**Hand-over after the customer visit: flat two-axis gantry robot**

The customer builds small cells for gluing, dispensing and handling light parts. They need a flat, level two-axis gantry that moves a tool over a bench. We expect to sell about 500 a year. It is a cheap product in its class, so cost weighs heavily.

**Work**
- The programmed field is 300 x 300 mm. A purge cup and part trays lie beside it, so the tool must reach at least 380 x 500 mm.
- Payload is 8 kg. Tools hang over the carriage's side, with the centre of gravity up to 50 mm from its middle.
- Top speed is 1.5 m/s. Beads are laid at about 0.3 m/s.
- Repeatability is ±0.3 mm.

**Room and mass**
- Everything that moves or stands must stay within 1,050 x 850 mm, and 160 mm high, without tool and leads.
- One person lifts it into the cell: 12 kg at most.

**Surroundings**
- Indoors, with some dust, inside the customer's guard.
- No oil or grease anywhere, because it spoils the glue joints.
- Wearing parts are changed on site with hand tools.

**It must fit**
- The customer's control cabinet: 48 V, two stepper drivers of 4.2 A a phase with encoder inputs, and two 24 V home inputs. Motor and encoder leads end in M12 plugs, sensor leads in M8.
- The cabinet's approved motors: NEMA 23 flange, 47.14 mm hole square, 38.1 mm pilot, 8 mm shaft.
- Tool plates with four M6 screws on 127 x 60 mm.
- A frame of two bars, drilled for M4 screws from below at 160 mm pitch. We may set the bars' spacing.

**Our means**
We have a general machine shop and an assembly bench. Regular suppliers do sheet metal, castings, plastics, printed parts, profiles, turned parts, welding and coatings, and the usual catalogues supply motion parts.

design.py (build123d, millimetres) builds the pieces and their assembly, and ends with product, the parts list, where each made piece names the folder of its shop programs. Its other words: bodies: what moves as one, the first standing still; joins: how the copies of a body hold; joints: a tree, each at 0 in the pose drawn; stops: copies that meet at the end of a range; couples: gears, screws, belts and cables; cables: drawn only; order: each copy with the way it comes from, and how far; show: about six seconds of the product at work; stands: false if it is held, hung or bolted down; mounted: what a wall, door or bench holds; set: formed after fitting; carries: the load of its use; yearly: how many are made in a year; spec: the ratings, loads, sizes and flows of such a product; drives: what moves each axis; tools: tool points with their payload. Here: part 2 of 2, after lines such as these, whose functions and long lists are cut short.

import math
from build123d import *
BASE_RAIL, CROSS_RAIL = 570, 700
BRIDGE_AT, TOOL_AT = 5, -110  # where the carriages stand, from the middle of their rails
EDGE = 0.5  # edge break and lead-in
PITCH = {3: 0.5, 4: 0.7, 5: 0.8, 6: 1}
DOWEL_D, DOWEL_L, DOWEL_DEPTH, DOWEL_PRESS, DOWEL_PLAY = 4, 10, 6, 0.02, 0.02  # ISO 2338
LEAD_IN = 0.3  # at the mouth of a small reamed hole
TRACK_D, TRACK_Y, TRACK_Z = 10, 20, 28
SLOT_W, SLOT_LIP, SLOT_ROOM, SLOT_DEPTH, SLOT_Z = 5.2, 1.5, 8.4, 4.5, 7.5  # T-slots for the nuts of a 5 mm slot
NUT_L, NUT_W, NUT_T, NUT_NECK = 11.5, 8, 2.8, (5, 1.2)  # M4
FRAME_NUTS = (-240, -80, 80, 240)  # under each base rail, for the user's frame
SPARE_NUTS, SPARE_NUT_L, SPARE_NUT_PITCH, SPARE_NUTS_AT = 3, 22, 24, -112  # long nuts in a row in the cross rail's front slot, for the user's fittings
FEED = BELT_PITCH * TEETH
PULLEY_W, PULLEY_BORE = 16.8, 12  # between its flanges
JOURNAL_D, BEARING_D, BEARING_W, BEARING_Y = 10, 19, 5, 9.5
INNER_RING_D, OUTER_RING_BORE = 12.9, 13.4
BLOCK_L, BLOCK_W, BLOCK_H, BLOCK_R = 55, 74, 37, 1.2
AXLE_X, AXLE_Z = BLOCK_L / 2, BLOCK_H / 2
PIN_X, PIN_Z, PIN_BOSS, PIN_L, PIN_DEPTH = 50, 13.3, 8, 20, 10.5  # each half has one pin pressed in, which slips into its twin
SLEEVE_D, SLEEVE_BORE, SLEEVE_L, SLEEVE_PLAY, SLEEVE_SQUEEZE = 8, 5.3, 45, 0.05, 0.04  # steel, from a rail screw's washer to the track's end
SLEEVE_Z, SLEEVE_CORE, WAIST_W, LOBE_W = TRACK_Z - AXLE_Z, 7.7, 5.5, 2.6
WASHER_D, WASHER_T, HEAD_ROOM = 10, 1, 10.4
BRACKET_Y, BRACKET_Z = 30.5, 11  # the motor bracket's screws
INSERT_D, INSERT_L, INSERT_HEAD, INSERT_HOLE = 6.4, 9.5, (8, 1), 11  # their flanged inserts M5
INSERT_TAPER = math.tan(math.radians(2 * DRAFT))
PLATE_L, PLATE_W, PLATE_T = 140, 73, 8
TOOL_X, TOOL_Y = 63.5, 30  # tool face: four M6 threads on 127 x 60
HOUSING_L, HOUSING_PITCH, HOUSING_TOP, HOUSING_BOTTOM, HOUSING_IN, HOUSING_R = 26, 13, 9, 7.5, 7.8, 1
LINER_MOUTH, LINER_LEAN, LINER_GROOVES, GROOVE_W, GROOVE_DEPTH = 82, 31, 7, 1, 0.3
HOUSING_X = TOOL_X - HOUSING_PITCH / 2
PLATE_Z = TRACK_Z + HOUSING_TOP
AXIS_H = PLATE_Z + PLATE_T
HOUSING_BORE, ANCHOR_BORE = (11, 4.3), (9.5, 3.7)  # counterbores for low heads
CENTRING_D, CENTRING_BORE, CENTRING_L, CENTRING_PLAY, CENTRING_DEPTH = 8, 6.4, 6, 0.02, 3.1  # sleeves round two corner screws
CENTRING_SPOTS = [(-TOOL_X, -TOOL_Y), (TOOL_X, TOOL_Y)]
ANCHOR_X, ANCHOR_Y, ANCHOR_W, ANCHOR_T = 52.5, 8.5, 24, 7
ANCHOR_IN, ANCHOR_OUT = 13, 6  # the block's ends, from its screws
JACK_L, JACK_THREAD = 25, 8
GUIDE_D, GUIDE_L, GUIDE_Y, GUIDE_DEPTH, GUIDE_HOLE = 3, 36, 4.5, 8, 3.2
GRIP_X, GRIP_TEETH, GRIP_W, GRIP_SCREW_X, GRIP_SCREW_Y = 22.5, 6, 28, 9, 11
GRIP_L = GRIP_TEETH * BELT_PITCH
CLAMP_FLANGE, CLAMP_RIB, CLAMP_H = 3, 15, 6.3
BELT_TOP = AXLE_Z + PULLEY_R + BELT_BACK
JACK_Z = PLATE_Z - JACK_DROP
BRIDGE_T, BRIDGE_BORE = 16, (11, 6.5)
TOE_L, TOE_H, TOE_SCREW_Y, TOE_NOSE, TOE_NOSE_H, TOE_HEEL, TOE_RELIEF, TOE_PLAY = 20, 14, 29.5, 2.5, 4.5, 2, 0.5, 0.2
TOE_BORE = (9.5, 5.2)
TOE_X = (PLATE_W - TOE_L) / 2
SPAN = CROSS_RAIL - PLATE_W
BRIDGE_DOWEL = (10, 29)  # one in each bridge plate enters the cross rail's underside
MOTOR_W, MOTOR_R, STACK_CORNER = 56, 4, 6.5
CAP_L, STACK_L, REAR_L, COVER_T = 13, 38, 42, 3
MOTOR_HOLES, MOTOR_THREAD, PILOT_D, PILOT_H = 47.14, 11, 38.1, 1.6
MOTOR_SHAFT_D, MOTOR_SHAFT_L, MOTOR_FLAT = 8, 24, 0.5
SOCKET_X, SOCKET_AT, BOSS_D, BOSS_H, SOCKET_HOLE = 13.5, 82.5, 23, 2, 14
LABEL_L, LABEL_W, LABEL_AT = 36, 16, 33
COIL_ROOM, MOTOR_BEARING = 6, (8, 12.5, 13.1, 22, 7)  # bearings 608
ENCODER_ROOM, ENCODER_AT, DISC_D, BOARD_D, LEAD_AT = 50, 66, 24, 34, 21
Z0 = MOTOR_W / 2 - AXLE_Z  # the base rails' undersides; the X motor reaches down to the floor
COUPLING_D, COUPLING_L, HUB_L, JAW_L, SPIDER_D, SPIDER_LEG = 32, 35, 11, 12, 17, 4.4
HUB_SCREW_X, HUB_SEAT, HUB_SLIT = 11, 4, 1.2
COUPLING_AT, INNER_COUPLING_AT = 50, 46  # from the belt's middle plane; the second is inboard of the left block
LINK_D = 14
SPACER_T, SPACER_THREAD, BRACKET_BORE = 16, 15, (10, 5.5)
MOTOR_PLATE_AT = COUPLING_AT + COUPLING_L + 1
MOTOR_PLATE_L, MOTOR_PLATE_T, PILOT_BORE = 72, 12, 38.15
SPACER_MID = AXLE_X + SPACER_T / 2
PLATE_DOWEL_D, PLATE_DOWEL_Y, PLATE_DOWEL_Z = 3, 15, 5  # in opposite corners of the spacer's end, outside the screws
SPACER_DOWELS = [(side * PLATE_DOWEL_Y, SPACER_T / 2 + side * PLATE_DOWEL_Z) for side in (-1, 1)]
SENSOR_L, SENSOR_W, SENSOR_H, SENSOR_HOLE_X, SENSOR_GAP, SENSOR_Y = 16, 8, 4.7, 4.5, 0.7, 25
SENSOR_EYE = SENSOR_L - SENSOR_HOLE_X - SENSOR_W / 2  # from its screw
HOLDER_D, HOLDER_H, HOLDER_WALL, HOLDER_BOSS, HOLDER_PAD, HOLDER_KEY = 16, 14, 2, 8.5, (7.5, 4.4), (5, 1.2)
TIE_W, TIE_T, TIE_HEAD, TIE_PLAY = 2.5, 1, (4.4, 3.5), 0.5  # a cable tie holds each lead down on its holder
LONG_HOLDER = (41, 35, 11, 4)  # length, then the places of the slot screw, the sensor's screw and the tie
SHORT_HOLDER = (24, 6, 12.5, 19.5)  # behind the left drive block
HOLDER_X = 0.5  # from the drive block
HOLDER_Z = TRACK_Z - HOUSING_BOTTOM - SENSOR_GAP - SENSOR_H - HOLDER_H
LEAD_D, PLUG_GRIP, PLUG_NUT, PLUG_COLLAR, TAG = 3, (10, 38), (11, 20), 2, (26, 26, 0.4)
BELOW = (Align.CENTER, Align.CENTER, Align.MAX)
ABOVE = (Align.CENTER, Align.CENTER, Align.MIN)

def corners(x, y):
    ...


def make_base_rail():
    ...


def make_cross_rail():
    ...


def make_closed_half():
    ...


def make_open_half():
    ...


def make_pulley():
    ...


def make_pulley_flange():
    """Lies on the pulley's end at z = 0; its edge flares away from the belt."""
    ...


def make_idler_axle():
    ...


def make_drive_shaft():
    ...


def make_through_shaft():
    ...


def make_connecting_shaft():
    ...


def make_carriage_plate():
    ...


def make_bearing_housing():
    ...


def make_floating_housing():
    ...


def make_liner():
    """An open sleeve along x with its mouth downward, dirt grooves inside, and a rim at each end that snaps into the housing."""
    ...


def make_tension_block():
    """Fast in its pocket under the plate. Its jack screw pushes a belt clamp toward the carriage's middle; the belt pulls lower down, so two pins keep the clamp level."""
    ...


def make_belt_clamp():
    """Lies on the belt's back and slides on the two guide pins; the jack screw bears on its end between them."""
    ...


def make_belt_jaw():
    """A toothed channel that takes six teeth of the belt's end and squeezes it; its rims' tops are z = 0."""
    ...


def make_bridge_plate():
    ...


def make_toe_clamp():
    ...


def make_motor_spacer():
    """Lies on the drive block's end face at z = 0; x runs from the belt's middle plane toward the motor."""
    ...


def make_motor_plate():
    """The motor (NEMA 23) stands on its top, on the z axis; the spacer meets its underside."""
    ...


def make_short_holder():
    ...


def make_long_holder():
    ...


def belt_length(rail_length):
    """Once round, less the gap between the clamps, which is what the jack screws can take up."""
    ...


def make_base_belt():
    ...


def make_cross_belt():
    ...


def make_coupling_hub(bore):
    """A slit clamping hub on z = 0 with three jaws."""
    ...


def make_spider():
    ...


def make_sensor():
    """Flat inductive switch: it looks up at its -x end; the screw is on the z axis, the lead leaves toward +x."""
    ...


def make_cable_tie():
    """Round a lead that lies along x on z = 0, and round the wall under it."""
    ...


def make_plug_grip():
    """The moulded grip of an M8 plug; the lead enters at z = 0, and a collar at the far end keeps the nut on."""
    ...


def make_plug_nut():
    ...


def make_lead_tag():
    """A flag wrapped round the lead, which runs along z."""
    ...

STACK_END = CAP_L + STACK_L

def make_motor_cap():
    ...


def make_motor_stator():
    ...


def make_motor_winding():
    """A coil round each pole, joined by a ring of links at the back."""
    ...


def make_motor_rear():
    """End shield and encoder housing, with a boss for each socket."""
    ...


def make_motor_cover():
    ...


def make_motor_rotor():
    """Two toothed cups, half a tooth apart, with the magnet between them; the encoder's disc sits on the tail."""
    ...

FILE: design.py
def make_encoder_board():
    """On three feet against the end shield, with the reading head over the disc's rim and a line driver."""
    with BuildPart() as part:
        with Locations((0, 0, -ENCODER_AT)):
            with PolarLocations(BOARD_D / 2 - 3, 3, 30):
                Cylinder(2, 1.5, align=BELOW)
        with Locations((0, 0, -ENCODER_AT - 1.5)):
            Cylinder(BOARD_D / 2, 1.6, align=BELOW)
            with Locations((0, -DISC_D / 2 - 1, 0)):
                Box(8, 7, 6.5, align=BELOW)
            with Locations((0, DISC_D / 2 - 3, 0)):
                Box(10, 4, 2.6, align=BELOW)
            with Locations((BOARD_D / 2 - 2.5, 0, 0)):
                Box(3, 8, 4, align=BELOW)
            with Locations((0, 0, -3.5)):
                Cylinder(DISC_D / 2 + EDGE, 2, mode=Mode.SUBTRACT)
        Hole(MOTOR_SHAFT_D / 2 + 2)
    return part.part


def make_socket(pins):
    """M12 panel plug, A-coded, standing on z = 0."""
    with BuildPart() as part:
        with BuildSketch():
            RegularPolygon(8.5, 6, major_radius=False)
        extrude(amount=5)
        Cylinder(7.5, 13, align=ABOVE)
        Cylinder(6, 22, align=ABOVE)  # thread M12 x 1
        Cylinder(SOCKET_HOLE / 2, 5, align=BELOW)
        with Locations((0, 0, 22)):
            Hole(5.2, 9)
        with Locations((0, 0, 13)):
            with PolarLocations(2.7, pins - 1):
                Cylinder(0.45, 6, align=ABOVE)
            Cylinder(0.45, 6, align=ABOVE)
            with Locations((0, 4.9)):
                Box(1.4, 1.4, 8, align=ABOVE)  # key
    return part.part


def make_type_plate():
    with BuildPart() as part:
        with BuildSketch():
            RectangleRounded(LABEL_L, LABEL_W, 1.5)
        extrude(amount=0.3)
    return part.part


# ---------------------------------------------------------------- bought: standard parts

def make_ring(bore, outside, width):
    with BuildPart() as part:
        Cylinder(outside / 2, width, align=ABOVE)
        Hole(bore / 2)
    return part.part


def socket_screw(head, d, length, key, sunk=0):
    """head: its half outline from the shank outward and up; key: the hexagon across flats."""
    top = head[-1][1]
    with BuildPart() as part:
        with BuildSketch(Plane.XZ):
            Polygon((0, -length), (0.38 * d, -length), (d / 2, 0.12 * d - length), (d / 2, -sunk), *head, (0, top), align=None)
        revolve(axis=Axis.Z)
        with BuildSketch(Plane.XY.offset(top)):
            RegularPolygon(key / 2, 6, major_radius=False)
        extrude(amount=-0.55 * (top + sunk), mode=Mode.SUBTRACT)
    return part.part


def make_cap_screw(d, length, low=False):
    """ISO 4762, or DIN 7984 with its low head."""
    across, key = {3: (5.5, 2.5), 4: (7, 3), 5: (8.5, 4), 6: (10, 5)}[d]
    high = {5: 3.5, 6: 4}[d] if low else d
    return socket_screw([(across / 2, 0), (across / 2, 0.9 * high), (0.45 * across, high)], d, length, key - low)


def make_rail_screw():
    """ISO 4762 M5x60 with a captive washer, whose underside is z = 0."""
    return socket_screw([(WASHER_D / 2, 0), (WASHER_D / 2, WASHER_T), (4.25, WASHER_T), (4.25, WASHER_T + 4.5), (3.8, WASHER_T + 5)], 5, 60 - WASHER_T, 4)


def make_jack_screw():
    """Set screw M3, threaded all along."""
    with BuildPart() as part:
        Cylinder(1.5, JACK_L, align=BELOW)
        chamfer(part.edges().filter_by(GeomType.CIRCLE), 0.35)
        with BuildSketch():
            RegularPolygon(0.75, 6, major_radius=False)
        extrude(amount=-2, mode=Mode.SUBTRACT)
    return part.part


def make_button_screw():
    return socket_screw([(3.8, 0), (3.8, 0.3), (3.45, 0.9), (2.6, 1.6), (1.55, 2.2)], 4, 20, 2.5)


def make_sensor_screw():
    return socket_screw([(3.36, 0)], 3, 8, 2, sunk=1.86)


def make_sleeve(bore, outside, length, edge):
    with BuildPart() as part:
        Cylinder(outside / 2, length, align=ABOVE)
        chamfer(part.edges().filter_by(GeomType.CIRCLE), edge)
        Hole(bore / 2)
    return part.part


def make_bracket_insert():
    """Its flange lies flush with the block's end face, and the spacer bears on it; the knurl is drawn plain."""
    with BuildPart() as part:
        Cone(INSERT_D / 2 - INSERT_L * INSERT_TAPER, INSERT_D / 2, INSERT_L, align=BELOW)
        chamfer(part.faces().sort_by(Axis.Z)[0].edges(), 0.2)
        Cylinder(INSERT_HEAD[0] / 2, INSERT_HEAD[1], align=BELOW)
        Hole(2.5)
    return part.part


def make_slot_nut(length):
    """Its shoulders bear on the slot's lips at z = 0; a sprung ball presses on the slot's floor."""
    with BuildPart() as part:
        Box(length, NUT_W, NUT_T, align=BELOW)
        chamfer(part.edges().filter_by(Axis.X).group_by(Axis.Z)[0], 2 * EDGE)
        Box(length, *NUT_NECK, align=ABOVE)
        with Locations((length / 2 - 2, 0, SLOT_LIP - SLOT_DEPTH + 1.25)):
            Sphere(1.25)
        Hole(2)
    return part.part


def make_dowel(d, length):
    with BuildPart() as part:
        Cylinder(d / 2, length, align=ABOVE)
        chamfer(part.edges().filter_by(GeomType.CIRCLE), d / 10)
    return part.part


def make_insert():
    with BuildPart() as part:
        Cylinder(2, 4, align=BELOW)
        Hole(1.5)
    return part.part


# ---------------------------------------------------------------- places

def facing(origin, z_dir, x_dir):
    return Plane(origin, x_dir=x_dir, z_dir=z_dir).location


LEFT, RIGHT, CROSS = range(3)
RAILS = (BASE_RAIL, BASE_RAIL, CROSS_RAIL)
AXES = [Location((-SPAN / 2, 0, Z0), (0, 0, 90)), Location((SPAN / 2, 0, Z0), (0, 0, 90)), Location((0, BRIDGE_AT, Z0 + AXIS_H + BRIDGE_T))]
CARRIAGES = [axis * Pos(at, 0, 0) for axis, at in zip(AXES, (BRIDGE_AT, BRIDGE_AT, TOOL_AT))]
CARRIAGE_ENDS = [carriage * Rot(0, 0, turn) for carriage in CARRIAGES for turn in (0, 180)]
HOUSINGS = [end * Pos(x, TRACK_Y, TRACK_Z) for end in CARRIAGE_ENDS for x in (-HOUSING_X, HOUSING_X)]

# Blocks 0, 2 and 4 are the drive ends, 1, 3 and 5 the idler ends. A spindle's z points to its coupling.
BLOCKS = [axis * Rot(0, 0, turn) * Pos(-length / 2, 0, AXLE_Z) for axis, length in zip(AXES, RAILS) for turn in (0, 180)]
HALVES = [block * Rot(turn, 0, 0) for block in BLOCKS for turn in (0, 180)]
OPEN = (0, 1, 4, 9)
CLOSED = tuple(k for k in range(len(HALVES)) if k not in OPEN)
SPINDLES = [block * facing((-AXLE_X, 0, 0), (0, -1 if k == 4 else 1, 0), (-1, 0, 0)) for k, block in enumerate(BLOCKS)]
BEARINGS = [spindle * Rot(turn, 0, 0) * Pos(0, 0, BEARING_Y) for spindle in SPINDLES for turn in (0, 180)]
FLANGES = [spindle * Rot(turn, 0, 0) * Pos(0, 0, PULLEY_W / 2) for spindle in SPINDLES for turn in (0, 180)]
SLEEVES = [block * Location((0, y, SLEEVE_Z), (0, -90, 0)) for block in BLOCKS for y in (-TRACK_Y, TRACK_Y)]
BRIDGE_PLATES = [carriage * Location((0, 0, AXIS_H), (0, 0, turn)) for carriage, turn in zip(CARRIAGES, (0, 180))]

MOTOR_BLOCKS = (0, 4)
BRACKETS = [SPINDLES[k] for k in MOTOR_BLOCKS]
SPACERS = [bracket * facing((AXLE_X, 0, 0), (1, 0, 0), (0, 0, 1)) for bracket in BRACKETS]
MOTOR_PLATES = [bracket * Pos(0, 0, MOTOR_PLATE_AT) for bracket in BRACKETS]
MOTORS = [plate * Pos(0, 0, MOTOR_PLATE_T) * Rot(0, 180, turn) for plate, turn in zip(MOTOR_PLATES, (0, 180))]
MOTOR_BEARINGS = [motor * Pos(0, 0, z) for motor in MOTORS for z in (COIL_ROOM - CAP_L, -STACK_END - COIL_ROOM - MOTOR_BEARING[4])]
SOCKETS = [[motor * Location((x, MOTOR_W / 2 + BOSS_H, -SOCKET_AT), (-90, 0, 0)) for motor in MOTORS] for x in (-SOCKET_X, SOCKET_X)]

# Couplings: X motor, Y motor, then the connecting shaft's left and right. Each starts on a pulley shaft.
COUPLINGS = [SPINDLES[0] * Pos(0, 0, COUPLING_AT) * Rot(0, 0, 2), SPINDLES[4] * Pos(0, 0, COUPLING_AT) * Rot(0, 0, 190),
             SPINDLES[0] * Rot(180, 0, 0) * Pos(0, 0, INNER_COUPLING_AT) * Rot(0, 0, 210), SPINDLES[2] * Pos(0, 0, COUPLING_AT) * Rot(0, 0, -40)]
FAR_HUBS = [coupling * Pos(0, 0, COUPLING_L) * Rot(0, 180, 0) for coupling in COUPLINGS]

# The long switch holder stands where the front left toe clamp would.
TOES = [AXES[CROSS] * Pos(side * SPAN / 2 + x, 0, 0) * Rot(0, 0, turn)
        for side in (-1, 1) for x in (-TOE_X, TOE_X) for turn in (0, 180) if (side, x, turn) != (-1, -TOE_X, 180)]
X_HOLDER = AXES[LEFT] * Pos(HOLDER_X - BASE_RAIL / 2, TRACK_Y, HOLDER_Z)
Y_HOLDER = AXES[CROSS] * Pos(HOLDER_X - CROSS_RAIL / 2 + LONG_HOLDER[0], -TRACK_Y, HOLDER_Z) * Rot(0, 0, 180)
HOLDERS = [(X_HOLDER, SHORT_HOLDER), (Y_HOLDER, LONG_HOLDER)]
SENSORS = [place * Location((size[2], SENSOR_Y - TRACK_Y, HOLDER_H), (0, 0, turn)) for (place, size), turn in zip(HOLDERS, (0, 180))]
SLOT_NUTS = [axis * facing((x, 0, SLOT_LIP), (0, 0, -1), (1, 0, 0)) for axis in AXES[:CROSS] for x in FRAME_NUTS]
SLOT_NUTS += [place * facing((size[1], -SLOT_LIP, SLOT_Z - HOLDER_Z), (0, 1, 0), (1, 0, 0)) for place, size in HOLDERS]
SPARE_NUT_PLACES = [AXES[CROSS] * facing((SPARE_NUTS_AT + (n - (SPARE_NUTS - 1) / 2) * SPARE_NUT_PITCH, SLOT_LIP - TRACK_Y, SLOT_Z), (0, -1, 0), (1, 0, 0))
                    for n in range(SPARE_NUTS)]

PLUGS = [Location((-527, -151, PLUG_NUT[0] / 2), (0, 0, 224)) * Rot(0, 90, 0), Location((-209, -53, PLUG_NUT[0] / 2), (0, 0, 214)) * Rot(0, 90, 0)]
TAGS = [facing((-374, -191, 12), (-23, 32, -5), (-32, -23, 0)), facing((-243, -28, 80), (26, 1, -8), (0, -1, -1.5))]
LOOPS = [(Plane((-480, -142, 3.5)), 30, range(60, 481, 60), 0.45), (Plane((-201, -36, 38), x_dir=(1, 0, 0), z_dir=(0, -0.87, 0.5)), 31, range(90, -391, -60), 0.55)]


def at(place, *point):
    return list((place * Pos(*point)).position)


def way(place, *direction):
    return [round(v, 6) for v in (place * Pos(*direction)).position - place.position]


def lead(k, body, bends):
    """From the switch under its tie, through its tag and once round the loop to its plug. The plug stays on the floor;
    where the switch rides on the bridge, the loop is the slack for the whole of X."""
    (plane, radius, angles, rise), sensor, tag, plug = LOOPS[k], SENSORS[k], TAGS[k], PLUGS[k]
    turns = [plane.location * Rot(0, 0, a) * Pos(radius, 0, rise * (n - len(angles) / 2)) for n, a in enumerate(angles)]
    loop = [(at(turn, 0, 0, 0), way(turn, 0, math.copysign(1, angles.step), 0)) for turn in turns]
    carried = [*[(at(sensor, x, 0, LEAD_D / 2), way(sensor, 1, 0, 0)) for x in (SENSOR_HOLE_X, SENSOR_HOLE_X + 3 * TIE_W)], *bends,
               *[(at(tag, 0, 0, end * TAG[0] / 2), way(tag, 0, 0, 1)) for end in (-1, 1)], *loop[:len(loop) // 2]]
    lying = [*loop[len(loop) // 2:], (at(plug, 0, 0, 0), way(plug, 0, 0, 1))]
    return {"d": LEAD_D, "finish": "black rubber", "through": [[body, *point] for point in carried] + [["frame", *point] for point in lying]}


def motor_leads(motor, body):
    """Inside a motor: from the 5-pin socket to the windings, and from the 8-pin socket to the encoder board."""
    top, down, forward = MOTOR_W / 2 + BOSS_H - 5, way(motor, 0, -1, 0), way(motor, 0, 0, 1)
    return [{"d": 3, "finish": "red plastic", "through": [[body, at(motor, -SOCKET_X, top, -SOCKET_AT), down], [body, at(motor, -LEAD_AT, 0, -ENCODER_AT), forward],
                                                           [body, at(motor, -LEAD_AT, 0, -STACK_END - 4), forward]]},
            {"d": 2.5, "finish": "blue plastic", "through": [[body, at(motor, SOCKET_X, top, -SOCKET_AT), down],
                                                              [body, at(motor, BOARD_D / 2 - 2.5, 0, -ENCODER_AT - 5.5), forward]]}]


# ---------------------------------------------------------------- copies by name, and the order of assembly

def some(name, k, each=1):
    """The copies of a piece that belong to place k, where every place has that many."""
    return [f"{name}-{k * each + n + 1}" for n in range(each)]


def half(k):
    return f"Open half-{OPEN.index(k) + 1}" if k in OPEN else f"Closed half-{CLOSED.index(k) + 1}"


def housing(k):
    return f"Floating housing-{k % 4 + 1}" if k // 4 == RIGHT else f"Bearing housing-{k % 4 + k // 8 * 4 + 1}"


RAIL_NAMES, BELT_NAMES = ("Base rail-1", "Base rail-2", "Cross rail-1"), ("Base belt-1", "Base belt-2", "Cross belt-1")
SHAFT_NAMES = ("Through shaft-1", "Idler axle-1", "Drive shaft-1", "Idler axle-2", "Drive shaft-2", "Idler axle-3")
HUB_NAMES = ("Motor hub-1", "Motor hub-2", "Shaft hub-1", "Shaft hub-2")
HOLDER_NAMES = ("Short holder-1", "Long holder-1")


def spindle_copies(k):
    return [SHAFT_NAMES[k], *some("Pulley", k), *some("Inner ring", k, 2), *some("Pulley flange", k, 2)]


def coupling_copies(k):
    return [*some("Pulley hub", k), *some("Spider", k), HUB_NAMES[k]]


def hub_screws(k):
    return [f"Hub screw-{k + 1}", f"Hub screw-{k + 1 + len(COUPLINGS)}"]


def rotor_copies(m):
    return some("Motor rotor", m) + some("Motor inner ring", m, 2)


def case_copies(m):
    names = ("Motor cap", "Motor stator", "Motor winding", "Motor rear", "Motor cover", "Encoder board", "Motor socket", "Encoder socket", "Type plate")
    return [f"{name}-{m + 1}" for name in names] + some("Motor outer ring", m, 2)


def carriage_copies(a):
    counts = {"Carriage plate": 1, "Liner": 4, "Housing screw": 4, "Tension block": 2, "Block screw": 4, "Guide pin": 4, "Jack screw": 2, "Belt clamp": 2, "Belt jaw": 2, "Jaw screw": 8}
    return [housing(4 * a + n) for n in range(4)] + [copy for name, each in counts.items() for copy in some(name, a, each)]


def bridge_copies():
    counts = {"Bridge plate": 2, "Bridge screw": 8, "Centring sleeve": 4, "Rail dowel": 2, "Toe clamp": len(TOES), "Toe screw": len(TOES), "Long slot nut": SPARE_NUTS}
    fixed = [copy for name, each in counts.items() for copy in some(name, 0, each)]
    blocks = [half(k) for k in range(8, 12)] + [copy for name in ("Block pin", "Outer ring", "Rail screw", "Rail sleeve") for copy in some(name, CROSS, 4)]
    counts = {"Motor spacer": 1, "Motor plate": 1, "Spacer screw": 4, "Bracket insert": 4, "Plate screw": 2, "Dowel": 2, "Plate dowel": 2, "Motor screw": 4,
              "Home switch": 1, "Switch screw": 1, "Insert": 1, "Holder screw": 1, "Cable tie": 1, "Lead tag": 1}
    drive = [copy for name, each in counts.items() for copy in some(name, 1, each)] + case_copies(1)
    return [RAIL_NAMES[CROSS], BELT_NAMES[CROSS], HOLDER_NAMES[1], "Slot nut-10", *carriage_copies(LEFT), *carriage_copies(RIGHT), *fixed, *blocks, *drive]


def put(copies, place=Location(), direction=(0, 0, 1), travel=40):
    return {"put": [copies] if isinstance(copies, str) else copies, "from": way(place, *direction), "travel": travel}


def half_group(k):
    return {"group": f"half {k + 1}", "steps": [{"put": [half(k)]}, put(some("Block pin", k), HALVES[k], (0, -1, 0))]}


def pulley_group(k):
    return {"group": f"pulley {k + 1}", "steps": [{"put": some("Pulley", k)}, *[put(some("Pulley flange", n), FLANGES[n], travel=10) for n in (2 * k, 2 * k + 1)]]}


def block_group(k):
    """Off the rail, the halves pull apart by hand and free the pulley and its bearings."""
    spindle, block = SPINDLES[k], BLOCKS[k]
    rings = [[f"Inner ring-{2 * k + n}", f"Outer ring-{2 * k + n}"] for n in (1, 2)]
    steps = [{"put": [SHAFT_NAMES[k]]}, put(f"@pulley {k + 1}", spindle, travel=80), put(rings[0], spindle, travel=60), put(rings[1], spindle, (0, 0, -1), 60),
             put(f"@half {2 * k + 1}", block, (0, 1, 0), 70), put(f"@half {2 * k + 2}", block, (0, -1, 0), 70)]
    if k in MOTOR_BLOCKS:
        steps += [put(some("Bracket insert", MOTOR_BLOCKS.index(k), 4), block, (-1, 0, 0), 20)]
    return {"group": f"block {k + 1}", "steps": steps}


def slider_group(k):
    return {"group": f"slider {k + 1}", "steps": [{"put": [housing(k)]}, put(some("Liner", k), HOUSINGS[k], (1, 0, 0), 30)]}


def tensioner_group(k):
    inward = (CARRIAGE_ENDS[k], (-1, 0, 0))
    return {"group": f"tensioner {k + 1}", "steps": [{"put": some("Tension block", k)}, put(some("Guide pin", k, 2), *inward), put(some("Belt clamp", k), *inward)]}


def axis_group(a):
    axis, length, back = AXES[a], RAILS[a], (-1, 0, 0)
    nuts = ([*some("Slot nut", LEFT, 4), "Slot nut-9"], some("Slot nut", RIGHT, 4), ["Slot nut-10", *some("Long slot nut", 0, SPARE_NUTS)])[a]
    steps = [{"put": [RAIL_NAMES[a]]}, put(nuts, axis, back, length), *[put(f"@slider {4 * a + n}", axis, back, length) for n in (2, 3, 1, 4)]]
    # The blocks are screwed fast only when the belt is in: it is drawn through the rail, and each block is held off the rail and opened to lay it round the pulley
    steps += [put(f"@block {k + 1}", BLOCKS[k], back) for k in (2 * a, 2 * a + 1)]
    steps += [put(some("Belt jaw", a, 2)), {"put": [BELT_NAMES[a]], "in_place": "threaded"}]
    steps += [put(some(name, k, 2), BLOCKS[k], back, 70) for k in (2 * a, 2 * a + 1) for name in ("Rail sleeve", "Rail screw")]
    steps += [*[put(f"@tensioner {2 * a + n}") for n in (1, 2)],
              put(some("Jaw screw", a, 8)), put(some("Carriage plate", a)), put(some("Housing screw", a, 4) + some("Block screw", a, 4)),
              *[put(some("Jack screw", k), CARRIAGE_ENDS[k], (1, 0, 0)) for k in (2 * a, 2 * a + 1)]]
    if a != RIGHT:
        m = a // 2
        steps += [put(f"@spacer {m + 1}", SPACERS[m]), put(some("Spacer screw", m, 4), SPACERS[m]),
                  put(f"@switch {m + 1}", HOLDERS[m][0], (0, 1, 0)), put(some("Holder screw", m), HOLDERS[m][0], (0, 1, 0))]
    return {"group": f"axis {a + 1}", "steps": steps}


def drive_groups(m):
    plate, spacer = MOTOR_PLATES[m], SPACERS[m]
    return [{"group": f"spacer {m + 1}", "steps": [{"put": some("Motor spacer", m)}, put(some("Dowel", m, 2), spacer, (0, 0, -1)), put(some("Plate dowel", m, 2), spacer, (1, 0, 0))]},
            {"group": f"switch {m + 1}", "steps": [{"put": [HOLDER_NAMES[m]]}, *[put(some(name, m)) for name in ("Insert", "Home switch", "Switch screw")],
                                                   {"put": some("Cable tie", m), "in_place": "tied"}]},
            {"group": f"motor {m + 1}", "steps": [
                {"put": case_copies(m) + rotor_copies(m)}, put(some("Motor plate", m), plate, (0, 0, -1)), put(some("Motor screw", m, 4), plate, (0, 0, -1)),
                put(coupling_copies(m), plate, (0, 0, -1)), put(hub_screws(m)[1], FAR_HUBS[m], (0, 1, 0))]}]


def bridge_plate_group(k):
    return {"group": f"bridge plate {k + 1}", "steps": [{"put": some("Bridge plate", k)}, put(some("Rail dowel", k))]}


def order():
    steps = [*map(half_group, range(len(HALVES))), *map(pulley_group, range(len(BLOCKS))), *map(block_group, range(len(BLOCKS)))]
    steps += [*map(slider_group, range(len(HOUSINGS))), *map(tensioner_group, range(len(CARRIAGE_ENDS))), *map(bridge_plate_group, (LEFT, RIGHT))]
    steps += [*drive_groups(0), *drive_groups(1), *map(axis_group, range(3))]
    steps += [{"put": ["@axis 1"]}, *[put(copies, direction=(1, 0, 0)) for copies in (coupling_copies(2), "Connecting shaft-1", coupling_copies(3), "@axis 2")]]
    steps += [put(some("Centring sleeve", 0, 4)), put("@bridge plate 1"), put("@bridge plate 2"), put(some("Bridge screw", 0, 8)), put("@axis 3", travel=60)]
    steps += [put(some("Toe clamp", k), toe, (0, 1, 0)) for k, toe in enumerate(TOES)] + [put(some("Toe screw", 0, len(TOES)))]
    # The bridge is squared by pushing it against both drive blocks; then the connecting shaft's hubs are clamped
    for k in (2, 3):
        steps += [put(screw, hub, (0, 1, 0)) for screw, hub in zip(hub_screws(k), (COUPLINGS[k], FAR_HUBS[k]))]
    for m, plate in enumerate(MOTOR_PLATES):
        steps += [put(f"@motor {m + 1}", plate, travel=60), put(some("Plate screw", m, 2), plate), put(hub_screws(m)[0], COUPLINGS[m], (0, 1, 0)),
                  put(some("Plug grip", m) + some("Plug nut", m)),  # the plug comes moulded on its switch's lead
                  {"put": some("Lead tag", m), "in_place": "wound"}]
    return steps


def joins():
    found = [[SHAFT_NAMES[k], copy, "press"] for k in range(len(BLOCKS)) for copy in some("Pulley", k) + some("Inner ring", k, 2)]
    found += [[f"Pulley-{k + 1}", flange, "stake"] for k in range(len(BLOCKS)) for flange in some("Pulley flange", k, 2)]
    found += [[f"Block pin-{k + 1}", half(k), "press"] for k in range(len(HALVES))]
    found += [[f"Liner-{k + 1}", housing(k), "snap"] for k in range(len(HOUSINGS))]
    found += [[dowel, f"Motor spacer-{m + 1}", "press"] for m in (0, 1) for dowel in some("Dowel", m, 2) + some("Plate dowel", m, 2)]
    found += [[f"Rail dowel-{k}", f"Bridge plate-{k}", "press"] for k in (1, 2)]
    found += [[pin, f"Tension block-{k + 1}", "press"] for k in range(len(CARRIAGE_ENDS)) for pin in some("Guide pin", k, 2)]
    found += [[f"Insert-{m + 1}", HOLDER_NAMES[m], "press"] for m in (0, 1)]  # knurled and pressed in hot, as are the next
    found += [[f"Bracket insert-{n + 1}", half(2 * MOTOR_BLOCKS[n // 4] + n // 2 % 2), "press"] for n in range(4 * len(MOTOR_BLOCKS))]
    found += [[f"Cable tie-{m + 1}", HOLDER_NAMES[m], "tie"] for m in (0, 1)]
    found += [[f"Pulley hub-{k + 1}", SHAFT_NAMES[n], "clamp"] for k, n in enumerate((0, 4, 0, 2))]
    return found + [[hub, shaft, "clamp"] for hub, shaft in zip(HUB_NAMES, ("Motor rotor-1", "Motor rotor-2", "Connecting shaft-1", "Connecting shaft-1"))]


def thread(d, start, end, male=False):
    return {"male": male, "d": d, "pitch": PITCH[d], "from": list(start), "to": list(end)}


def made(folder, material, finish):
    return {"folder": folder, "material": material, "finish": finish}


def bought(name, material, finish, grams, **more):
    return {"bought": name, "material": material, "finish": finish, "grams": grams, **more}


if __name__ == "__main__":
    base_rail, base_belt, closed_half, open_half, toothed_pulley = make_base_rail(), make_base_belt(), make_closed_half(), make_open_half(), make_pulley()
    idler_axle, drive_shaft, block_pin, dowel = make_idler_axle(), make_drive_shaft(), make_dowel(DOWEL_D, PIN_L), make_dowel(DOWEL_D, DOWEL_L)
    inner_ring, outer_ring = make_ring(JOURNAL_D, INNER_RING_D, BEARING_W), make_ring(OUTER_RING_BORE, BEARING_D, BEARING_W)
    plate, fixed_housing, floating_housing, liner = make_carriage_plate(), make_bearing_housing(), make_floating_housing(), make_liner()
    tension_block, belt_clamp, belt_jaw, bridge_plate, toe_clamp = make_tension_block(), make_belt_clamp(), make_belt_jaw(), make_bridge_plate(), make_toe_clamp()
    spacer, motor_plate, spider = make_motor_spacer(), make_motor_plate(), make_spider()
    pulley_hub, motor_hub, shaft_hub = make_coupling_hub(JOURNAL_D), make_coupling_hub(MOTOR_SHAFT_D), make_coupling_hub(LINK_D)
    cap, stator, winding, rear, cover = make_motor_cap(), make_motor_stator(), make_motor_winding(), make_motor_rear(), make_motor_cover()
    rotor, board, motor_socket, encoder_socket, type_plate = make_motor_rotor(), make_encoder_board(), make_socket(5), make_socket(8), make_type_plate()
    motor_inner, motor_outer = make_ring(*MOTOR_BEARING[:2], MOTOR_BEARING[4]), make_ring(*MOTOR_BEARING[2:])
    sensor, plug_grip, plug_nut, tag, insert = make_sensor(), make_plug_grip(), make_plug_nut(), make_lead_tag(), make_insert()
    m3x8, m3x12, m4x20, m5x20, m6x30 = (make_cap_screw(*size) for size in ((3, 8), (3, 12), (4, 20), (5, 20), (6, 30)))
    low_m5x10, low_m6x16, button_screw, sensor_screw = make_cap_screw(5, 10, True), make_cap_screw(6, 16, True), make_button_screw(), make_sensor_screw()
    slot_nut, long_nut, jack_screw, guide_pin = make_slot_nut(NUT_L), make_slot_nut(SPARE_NUT_L), make_jack_screw(), make_dowel(GUIDE_D, GUIDE_L)
    flange, rail_screw, bracket_insert, tie = make_pulley_flange(), make_rail_screw(), make_bracket_insert(), make_cable_tie()
    rail_sleeve, plate_dowel = make_sleeve(SLEEVE_BORE, SLEEVE_D, SLEEVE_L, 0.2), make_dowel(PLATE_DOWEL_D, DOWEL_L)
    centring_sleeve = make_sleeve(CENTRING_BORE, CENTRING_D - CENTRING_PLAY, CENTRING_L, LEAD_IN)
    flip = Rot(180, 0, 0)

    assembly = Compound(children=[
        *[axis * base_rail for axis in AXES[:CROSS]],  # Base rail
        AXES[CROSS] * make_cross_rail(),  # Cross rail-1
        *[place * slot_nut for place in SLOT_NUTS],  # Slot nut
        *[place * long_nut for place in SPARE_NUT_PLACES],  # Long slot nut
        *[HALVES[k] * closed_half for k in CLOSED],  # Closed half
        *[HALVES[k] * open_half for k in OPEN],  # Open half
        *[place * Location((-PIN_X, PIN_DEPTH, PIN_Z), (90, 0, 0)) * block_pin for place in HALVES],  # Block pin
        *[place * rail_sleeve for place in SLEEVES],  # Rail sleeve
        *[place * Pos(0, 0, SLEEVE_L) * rail_screw for place in SLEEVES],  # Rail screw
        *[HALVES[2 * k + n] * Location((-BLOCK_L, BRACKET_Y, z), (0, -90, 0)) * bracket_insert
          for k in MOTOR_BLOCKS for n in (0, 1) for z in (-BRACKET_Z, BRACKET_Z)],  # Bracket insert
        *[spindle * toothed_pulley for spindle in SPINDLES],  # Pulley
        *[place * flange for place in FLANGES],  # Pulley flange
        SPINDLES[0] * make_through_shaft(),  # Through shaft-1
        *[spindle * drive_shaft for spindle in SPINDLES[2::2]],  # Drive shaft
        *[spindle * idler_axle for spindle in SPINDLES[1::2]],  # Idler axle
        *[place * inner_ring for place in BEARINGS],  # Inner ring
        *[place * outer_ring for place in BEARINGS],  # Outer ring
        *[axis * Pos(0, 0, AXLE_Z) * base_belt for axis in AXES[:CROSS]],  # Base belt
        AXES[CROSS] * Pos(0, 0, AXLE_Z) * make_cross_belt(),  # Cross belt-1
        *[carriage * Pos(0, 0, PLATE_Z) * plate for carriage in CARRIAGES],  # Carriage plate
        *[place * fixed_housing for place in HOUSINGS[:4] + HOUSINGS[8:]],  # Bearing housing
        *[place * floating_housing for place in HOUSINGS[4:8]],  # Floating housing
        *[place * Rot(-LINER_LEAN, 0, 0) * liner for place in HOUSINGS],  # Liner
        *[c * Pos(x, y, AXIS_H - HOUSING_BORE[1]) * low_m6x16 for c in CARRIAGES for x, y in corners(TOOL_X - HOUSING_PITCH, TOOL_Y)],  # Housing screw
        *[end * Pos(ANCHOR_X, 0, JACK_Z) * tension_block for end in CARRIAGE_ENDS],  # Tension block
        *[c * Pos(x, y, AXIS_H - ANCHOR_BORE[1]) * low_m5x10 for c in CARRIAGES for x, y in corners(ANCHOR_X, ANCHOR_Y)],  # Block screw
        *[end * Location((ANCHOR_X - ANCHOR_IN + GUIDE_DEPTH, y, JACK_Z), (0, -90, 0)) * guide_pin for end in CARRIAGE_ENDS for y in (-GUIDE_Y, GUIDE_Y)],  # Guide pin
        *[end * Location((GRIP_X + GRIP_L / 2 + JACK_L, 0, JACK_Z), (0, 90, 0)) * jack_screw for end in CARRIAGE_ENDS],  # Jack screw
        *[end * Pos(GRIP_X, 0, BELT_TOP) * belt_clamp for end in CARRIAGE_ENDS],  # Belt clamp
        *[end * Pos(GRIP_X, 0, BELT_TOP) * belt_jaw for end in CARRIAGE_ENDS],  # Belt jaw
        *[end * Pos(GRIP_X + x, y, BELT_TOP + CLAMP_FLANGE) * m3x8 for end in CARRIAGE_ENDS for x, y in corners(GRIP_SCREW_X, GRIP_SCREW_Y)],  # Jaw screw
        *[place * bridge_plate for place in BRIDGE_PLATES],  # Bridge plate
        *[place * Pos(x, y, -CENTRING_DEPTH) * centring_sleeve for place in BRIDGE_PLATES for x, y in CENTRING_SPOTS],  # Centring sleeve
        *[place * Pos(*BRIDGE_DOWEL, BRIDGE_T - DOWEL_DEPTH) * dowel for place in BRIDGE_PLATES],  # Rail dowel
        *[c * Pos(x, y, AXIS_H + BRIDGE_T - BRIDGE_BORE[1]) * m6x30 for c in CARRIAGES[:CROSS] for x, y in corners(TOOL_X, TOOL_Y)],  # Bridge screw
        *[toe * toe_clamp for toe in TOES],  # Toe clamp
        *[toe * Pos(0, TOE_SCREW_Y, TOE_H - TOE_BORE[1]) * m5x20 for toe in TOES],  # Toe screw
        *[place * spacer for place in SPACERS],  # Motor spacer
        *[place * Pos(x, y, SPACER_T - BRACKET_BORE[1]) * m5x20 for place in SPACERS for x, y in corners(BRACKET_Y, BRACKET_Z)],  # Spacer screw
        *[place * Pos(x, 0, DOWEL_DEPTH) * flip * dowel for place in SPACERS for x in (-TRACK_Y, TRACK_Y)],  # Dowel
        *[place * Location((MOTOR_PLATE_AT - DOWEL_DEPTH, y, z), (0, 90, 0)) * plate_dowel for place in SPACERS for y, z in SPACER_DOWELS],  # Plate dowel
        *[place * motor_plate for place in MOTOR_PLATES],  # Motor plate
        *[place * Pos(SPACER_MID, y, MOTOR_PLATE_T - BRACKET_BORE[1]) * m5x20 for place in MOTOR_PLATES for y in (-BRACKET_Z, BRACKET_Z)],  # Plate screw
        *[place * Pos(x, y, 0) * flip * m4x20 for place in MOTOR_PLATES for x, y in corners(MOTOR_HOLES / 2, MOTOR_HOLES / 2)],  # Motor screw
        *[motor * cap for motor in MOTORS],  # Motor cap
        *[motor * stator for motor in MOTORS],  # Motor stator
        *[motor * winding for motor in MOTORS],  # Motor winding
        *[motor * rear for motor in MOTORS],  # Motor rear
        *[motor * cover for motor in MOTORS],  # Motor cover
        *[motor * rotor for motor in MOTORS],  # Motor rotor
        *[place * motor_inner for place in MOTOR_BEARINGS],  # Motor inner ring
        *[place * motor_outer for place in MOTOR_BEARINGS],  # Motor outer ring
        *[motor * board for motor in MOTORS],  # Encoder board
        *[place * motor_socket for place in SOCKETS[0]],  # Motor socket
        *[place * encoder_socket for place in SOCKETS[1]],  # Encoder socket
        *[motor * Location((0, MOTOR_W / 2, -LABEL_AT), (-90, 0, 0)) * type_plate for motor in MOTORS],  # Type plate
        *[place * pulley_hub for place in COUPLINGS],  # Pulley hub
        *[place * Pos(0, 0, COUPLING_L / 2) * spider for place in COUPLINGS],  # Spider
        *[place * motor_hub for place in FAR_HUBS[:2]],  # Motor hub
        *[place * shaft_hub for place in FAR_HUBS[2:]],  # Shaft hub
        *[hub * Location((-HUB_SCREW_X, HUB_SEAT, HUB_L / 2), (-90, 0, 0)) * m3x12 for hub in COUPLINGS + FAR_HUBS],  # Hub screw
        COUPLINGS[2] * Pos(0, 0, COUPLING_L - HUB_L) * make_connecting_shaft(),  # Connecting shaft-1
        X_HOLDER * make_short_holder(),  # Short holder-1
        Y_HOLDER * make_long_holder(),  # Long holder-1
        *[place * Location((size[1], HOLDER_D, SLOT_Z - HOLDER_Z), (-90, 0, 0)) * button_screw for place, size in HOLDERS],  # Holder screw
        *[place * insert for place in SENSORS],  # Insert
        *[place * sensor for place in SENSORS],  # Home switch
        *[place * Pos(0, 0, SENSOR_H) * sensor_screw for place in SENSORS],  # Switch screw
        *[place * Pos(size[3], SENSOR_Y - TRACK_Y, HOLDER_H) * tie for place, size in HOLDERS],  # Cable tie
        *[place * plug_grip for place in PLUGS],  # Plug grip
        *[place * Pos(0, 0, PLUG_GRIP[1]) * plug_nut for place in PLUGS],  # Plug nut
        *[place * tag for place in TAGS],  # Lead tag
    ])

X_TRAVEL, Y_TRAVEL = BASE_RAIL - PLATE_L, CROSS_RAIL - PLATE_L  # block to block; the rated 300 x 300 lies inside

X_RANGE, Y_RANGE = [-X_TRAVEL / 2 - BRIDGE_AT, X_TRAVEL / 2 - BRIDGE_AT], [-Y_TRAVEL / 2 - TOOL_AT, Y_TRAVEL / 2 - TOOL_AT]
RUNNING_PULL, HOLDING_PULL = (round(newton_metres * 2000 * math.pi / FEED) for newton_metres in (1.7, 2.0))
# Home: where a housing has covered the eye of its switch, short of the stop
X_HOME = X_RANGE[0] + HOLDER_X + SHORT_HOLDER[2] - SENSOR_EYE - SENSOR_W / 4
Y_HOME = Y_RANGE[0] + HOLDER_X + LONG_HOLDER[0] - LONG_HOLDER[2] - SENSOR_EYE - SENSOR_W / 4
TOOL_POINT = at(CARRIAGES[CROSS], 0, 0, AXIS_H)
HINGES = {"X shaft": 0, "left idler": 1, "right idler": 3, "Y shaft": 4, "Y idler": 5}
MOTOR = "stepper motor NEMA 23, 2.0 Nm, 4.2 A, 24 to 48 V, IP65, with sealed bearings, 500-line encoder and two M12 sockets"
COUPLING = "backlash-free jaw coupling 32 x 35 with clamping hubs"
BELT = "toothed belt 16 AT5, polyurethane with steel cords, by the metre, cut to {:g} mm"
PLUG = "sensor plug M8, 3 pins, moulded on the switch's lead"
ALU, PROFILE, NYLON, STAINLESS = "aluminium 6061-T6", "aluminium 6063-T6", "PA6-GF30", "stainless steel 303"
CLEAR_ANODISED, HARD_ANODISED, BLACK_ANODISED = "#ecebe8 anodised aluminium", "#9f988a anodised aluminium", "#26282b anodised aluminium"
BLACK_PLASTIC, BLACK_PAINT = "#303134 plastic", "#2b2d30 paint"
NUT_THREAD = [thread(4, (0, 0, NUT_NECK[1]), (0, 0, -NUT_T))]
HUB_THREAD = [thread(3, (-HUB_SCREW_X, -HUB_SLIT / 2, HUB_L / 2), (-HUB_SCREW_X, -10, HUB_L / 2))]

product = {
    "name": "Flat two-axis belt gantry",
    "yearly": 500,
    "pieces": {
        "Base rail": made("base_rail", PROFILE, HARD_ANODISED),
        "Cross rail": made("cross_rail", PROFILE, HARD_ANODISED),
        "Closed half": made("closed_half", NYLON, BLACK_PLASTIC),
        "Open half": made("open_half", NYLON, BLACK_PLASTIC),
        "Pulley": {**made("pulley", ALU, "aluminium"), "set": True},
        "Through shaft": made("through_shaft", STAINLESS, "stainless steel"),
        "Drive shaft": made("drive_shaft", STAINLESS, "stainless steel"),
        "Idler axle": made("idler_axle", STAINLESS, "stainless steel"),
        "Connecting shaft": made("connecting_shaft", ALU, HARD_ANODISED),
        "Carriage plate": made("carriage_plate", ALU, CLEAR_ANODISED),
        "Bearing housing": made("bearing_housing", "zinc", "zinc"),
        "Floating housing": made("floating_housing", "zinc", "zinc"),
        "Liner": made("liner", "acetal (POM)", "#3b4148 plastic"),
        "Tension block": made("tension_block", "free-cutting steel 11SMnPb30", "zinc steel"),
        "Belt clamp": made("belt_clamp", PROFILE, BLACK_ANODISED),
        "Belt jaw": made("belt_jaw", "zinc", "zinc"),
        "Bridge plate": made("bridge_plate", ALU, CLEAR_ANODISED),
        "Toe clamp": made("toe_clamp", PROFILE, BLACK_ANODISED),
        "Motor spacer": made("motor_spacer", ALU, CLEAR_ANODISED),
        "Motor plate": made("motor_plate", ALU, CLEAR_ANODISED),
        "Short holder": made("short_holder", "PA12", BLACK_PLASTIC),
        "Long holder": made("long_holder", "PA12", BLACK_PLASTIC),
        "Base belt": bought(BELT.format(belt_length(BASE_RAIL)), "TPU", "#2f3336 rubber", 68),
        "Cross belt": bought(BELT.format(belt_length(CROSS_RAIL)), "TPU", "#2f3336 rubber", 82),
        "Inner ring": bought("BEARING 6800-2RS", "steel", "steel", 2),  # sealed on both sides: no grease may get out
        "Outer ring": bought("BEARING 6800-2RS", "steel", "steel", 3.5),
        "Motor cap": bought(MOTOR, "aluminium", BLACK_PAINT, 70, threads=[thread(4, (x, y, 0), (x, y, -MOTOR_THREAD)) for x, y in corners(MOTOR_HOLES / 2, MOTOR_HOLES / 2)]),
        "Motor stator": bought(MOTOR, "steel", BLACK_PAINT, 450),
        "Motor winding": bought(MOTOR, "copper", "copper", 130),
        "Motor rear": bought(MOTOR, "aluminium", BLACK_PAINT, 135),
        "Motor cover": bought(MOTOR, "aluminium", BLACK_PAINT, 25),
        "Motor rotor": bought(MOTOR, "steel", "steel", 250),
        "Motor inner ring": bought(MOTOR, "steel", "steel", 4),
        "Motor outer ring": bought(MOTOR, "steel", "steel", 8),
        "Encoder board": bought(MOTOR, "FR4", "green plastic", 6),
        "Motor socket": bought(MOTOR, "brass", "nickel", 25, inside="black plastic"),
        "Encoder socket": bought(MOTOR, "brass", "nickel", 25, inside="black plastic"),
        "Type plate": bought(MOTOR, "PET", "white plastic", 0.2),
        "Pulley hub": bought(COUPLING, "aluminium", "aluminium", 27, threads=HUB_THREAD),
        "Motor hub": bought(COUPLING, "aluminium", "aluminium", 28, threads=HUB_THREAD),
        "Shaft hub": bought(COUPLING, "aluminium", "aluminium", 25, threads=HUB_THREAD),
        "Spider": bought(COUPLING, "TPU", "#d8135c plastic", 5),
        "Home switch": bought("inductive proximity switch 16 x 8 x 4.7, PNP, 24 V 100 mA, range 1.5 mm on all metals (factor 1), with lead", "PBT", "black plastic", 3),
        "Plug grip": bought(PLUG, "TPU", "black plastic", 4),
        "Plug nut": bought(PLUG, "brass", "nickel", 6),
        "Lead tag": bought("wrap-round cable tag", "PET", "white plastic", 0.4),
        "Slot nut": bought("slot nut M4 with spring ball, for a 5 mm slot", "steel", "zinc steel", 2, threads=NUT_THREAD),
        "Long slot nut": bought(f"slot nut M4 with spring ball, {SPARE_NUT_L} long, for a 5 mm slot", "steel", "zinc steel", 4, threads=NUT_THREAD),
        "Pulley flange": bought("timing pulley flange 26 x 17 x 0.5, flared", "steel", "zinc steel", 1.2),
        "Rail sleeve": bought("spacer sleeve 8 x 5.3 x 45", "steel", "zinc steel", 10),
        "Centring sleeve": bought("centring sleeve 8 h7 x 6.4 x 6", "stainless steel", "stainless steel", 0.8),
        "Bracket insert": bought("flanged heat-set insert M5 x 9.5, knurled", "brass", "brass", 1.3, threads=[thread(5, (0, 0, 0), (0, 0, -INSERT_L))]),
        "Cable tie": bought("cable tie 2.5 x 100, trimmed", "PA6", "black plastic", 0.1),
        "Rail screw": bought("socket cap screw M5x60 with captive washer (ISO 10644)", "stainless steel", "stainless steel", 12,
                             threads=[thread(5, (0, 0, 0), (0, 0, WASHER_T - 60), True)]),
        "Housing screw": bought("low-head cap screw DIN 7984 M6x16", "stainless steel", "stainless steel", 5, threads=[thread(6, (0, 0, 0), (0, 0, -16), True)]),
        "Block screw": bought("low-head cap screw DIN 7984 M5x10", "stainless steel", "stainless steel", 3, threads=[thread(5, (0, 0, 0), (0, 0, -10), True)]),
        "Jack screw": bought("set screw DIN 913 M3x25, 45H, with nylon thread-locking patch", "steel", "zinc steel", 1.1, threads=[thread(3, (0, 0, 0), (0, 0, -JACK_L), True)]),
        "Guide pin": bought("hardened dowel pin DIN 6325 3x36", "steel", "steel", 2),
        "Block pin": bought("half-length grooved pin ISO 8745 4x20", "stainless steel", "stainless steel", 2),  # its three ridges are drawn plain
        **{name: {"bought": size, "finish": "brass" if name == "Insert" else "stainless steel"} for name, size in {
            "Jaw screw": "ISO4762 M3x8", "Bridge screw": "ISO4762 M6x30",
            "Toe screw": "ISO4762 M5x20", "Spacer screw": "ISO4762 M5x20", "Plate screw": "ISO4762 M5x20", "Motor screw": "ISO4762 M4x20",
            "Hub screw": "ISO4762 M3x12", "Holder screw": "ISO7380 M4x20", "Switch screw": "ISO10642 M3x8",
            "Dowel": "ISO2338 4x10", "Rail dowel": "ISO2338 4x10", "Plate dowel": "ISO2338 3x10", "Insert": "INSERT M3x4"}.items()},
    },
    "bodies": {
        "frame": ["Base rail-1", "Base rail-2"],
        "bridge": bridge_copies(),
        "tool carriage": carriage_copies(CROSS),
        "X shaft": [*spindle_copies(0), *spindle_copies(2), *rotor_copies(0), "Connecting shaft-1", *[copy for k in (0, 2, 3) for copy in coupling_copies(k) + hub_screws(k)]],
        "left idler": spindle_copies(1),
        "right idler": spindle_copies(3),
        "Y shaft": spindle_copies(4) + rotor_copies(1) + coupling_copies(1) + hub_screws(1),
        "Y idler": spindle_copies(5),
    },
    # Rail and spacer screws (3 Nm) clamp metal only: washer, sleeve and track; spacer and insert. The holders' screws get 0.4 Nm.
    # Screws without a patch take medium thread locker. Belts are set to 200 N.
    "joins": joins(),
    # The ranges run from block to block; the controller's limits lie inside them, and it homes at 50 mm/s, from which it stops in 0.25 mm at 5 m/s².
    # Belts and carriages are open: the gantry runs inside the user's guard.
    "joints": [
        {"name": "X", "type": "slide", "on": "frame", "moves": "bridge", "at": at(CARRIAGES[LEFT], 0, 0, TRACK_Z), "axis": [0, 1, 0], "range": X_RANGE},
        {"name": "Y", "type": "slide", "on": "bridge", "moves": "tool carriage", "at": at(CARRIAGES[CROSS], 0, 0, TRACK_Z), "axis": [1, 0, 0], "range": Y_RANGE},
        *[{"name": name, "type": "hinge", "on": "frame" if k < 4 else "bridge", "moves": name, "at": at(SPINDLES[k], 0, 0, 0), "axis": way(AXES[k // 2], 0, 1, 0)}
          for name, k in HINGES.items()],
    ],
    "stops": [{"joint": joint, "at": span[end], "between": [housing(4 * a + end), half(4 * a + 3 * end)]}
              for joint, span, a in (("X", X_RANGE, LEFT), ("Y", Y_RANGE, CROSS)) for end in (0, 1)],
    # A belt's two ends are clamped in the jaws and travel with the carriage, and its pull keeps the jack screws loaded; it stands here as a closed loop on its rail
    "couples": [
        *[{"follows": shaft, "drive": joint, "ratio": 360 / FEED, "between": [f"Pulley-{2 * a + 1}", jaw], "belt": BELT_NAMES[a]}
          for shaft, joint, a in (("X shaft", "X", LEFT), ("X shaft", "X", RIGHT), ("Y shaft", "Y", CROSS)) for jaw in some("Belt jaw", a, 2)],
        *[{"follows": idler, "drive": shaft, "between": [f"Pulley-{2 * a + 2}", f"Pulley-{2 * a + 1}"], "belt": BELT_NAMES[a]}
          for idler, shaft, a in (("left idler", "X shaft", LEFT), ("right idler", "X shaft", RIGHT), ("Y idler", "Y shaft", CROSS))],
    ],
    # The pulls hold at low speed. At 1.5 m/s a motor gives about 72 N, so top speed is for light loads
    "drives": [{"joint": joint, "by": [f"Motor stator-{m}", f"Motor rotor-{m}"], "rated": RUNNING_PULL, "peak": HOLDING_PULL, "speed": 1500, "brake": False}
               for m, joint in enumerate("XY", 1)],
    "tools": [{"on": "Carriage plate-3", "at": TOOL_POINT, "payload_kg": 8}],
    "carries": [{"on": ["Carriage plate-3"], "newtons": 80}],
    # The controller stands in a cabinet of its own, with the stop button, and plugs into the four M12 sockets and the two M8 plugs.
    # 48 V, 10 A, from the cabinet's motor supply through the stop button's contactor: one stepper driver a motor, 4.2 A a phase,
    #   by a 5-core lead (A, /A, B, /B, earth) to the motor's 5-pin socket, and from there to its windings.
    # 5 V, 0.1 A, from each driver: its encoder (A, B and index as RS422 pairs), by an 8-core lead to the 8-pin socket and the encoder board.
    # 24 V, 2 A, from the logic supply, which the stop button leaves on: each home switch (+24 V, 0 V, signal), by its lead, to its driver's reference input.
    # Both axes lie level, so there is no brake. The stop button, or an encoder that reports lost steps, has the drivers brake at full current,
    #   and the contactor cuts the 48 V half a second later (stop category 1). The cabinet fuses each supply and earths the motors.
    # The cabinet's leads come with it. The user's cable chain for those to the bridge is screwed to the left bridge plate's spare M4 threads and the left rail's side slot.
    "cables": [lead(0, "frame", [([-343, -243, 24], [-0.5, 1, -0.2])]), lead(1, "bridge", [([-275, BRIDGE_AT - SENSOR_Y, 88], [1, 0, 0])]),
               *motor_leads(MOTORS[0], "frame"), *motor_leads(MOTORS[1], "bridge")],
    "order": order(),
    "show": [{"move": {"X": X_HOME, "Y": Y_HOME}, "seconds": 1}, {"move": {"Y": Y_RANGE[1] - 20}, "seconds": 1},
             {"move": {"X": X_RANGE[1] - 20}, "seconds": 0.9}, {"move": {"Y": Y_RANGE[0] + 20}, "seconds": 1},
             {"move": {"X": X_RANGE[0] + 60, "Y": Y_RANGE[1] - 120}, "seconds": 1.1}, {"move": {"X": 0, "Y": 0}, "seconds": 1}],
    "stands": False,
    # The user's frame holds the rails by eight M4 screws in the slot nuts; until then each nut stays put by its sprung ball, which is drawn rigid
    "mounted": ["Base rail-1", "Base rail-2"],
    # The grams are a first estimate; the drawn volumes come to about 9,200
    "spec": {"grams": 8500, "volts": 48, "mates": [["Motor plate-1", "NEMA 23"], ["Motor plate-2", "NEMA 23"]]},
}
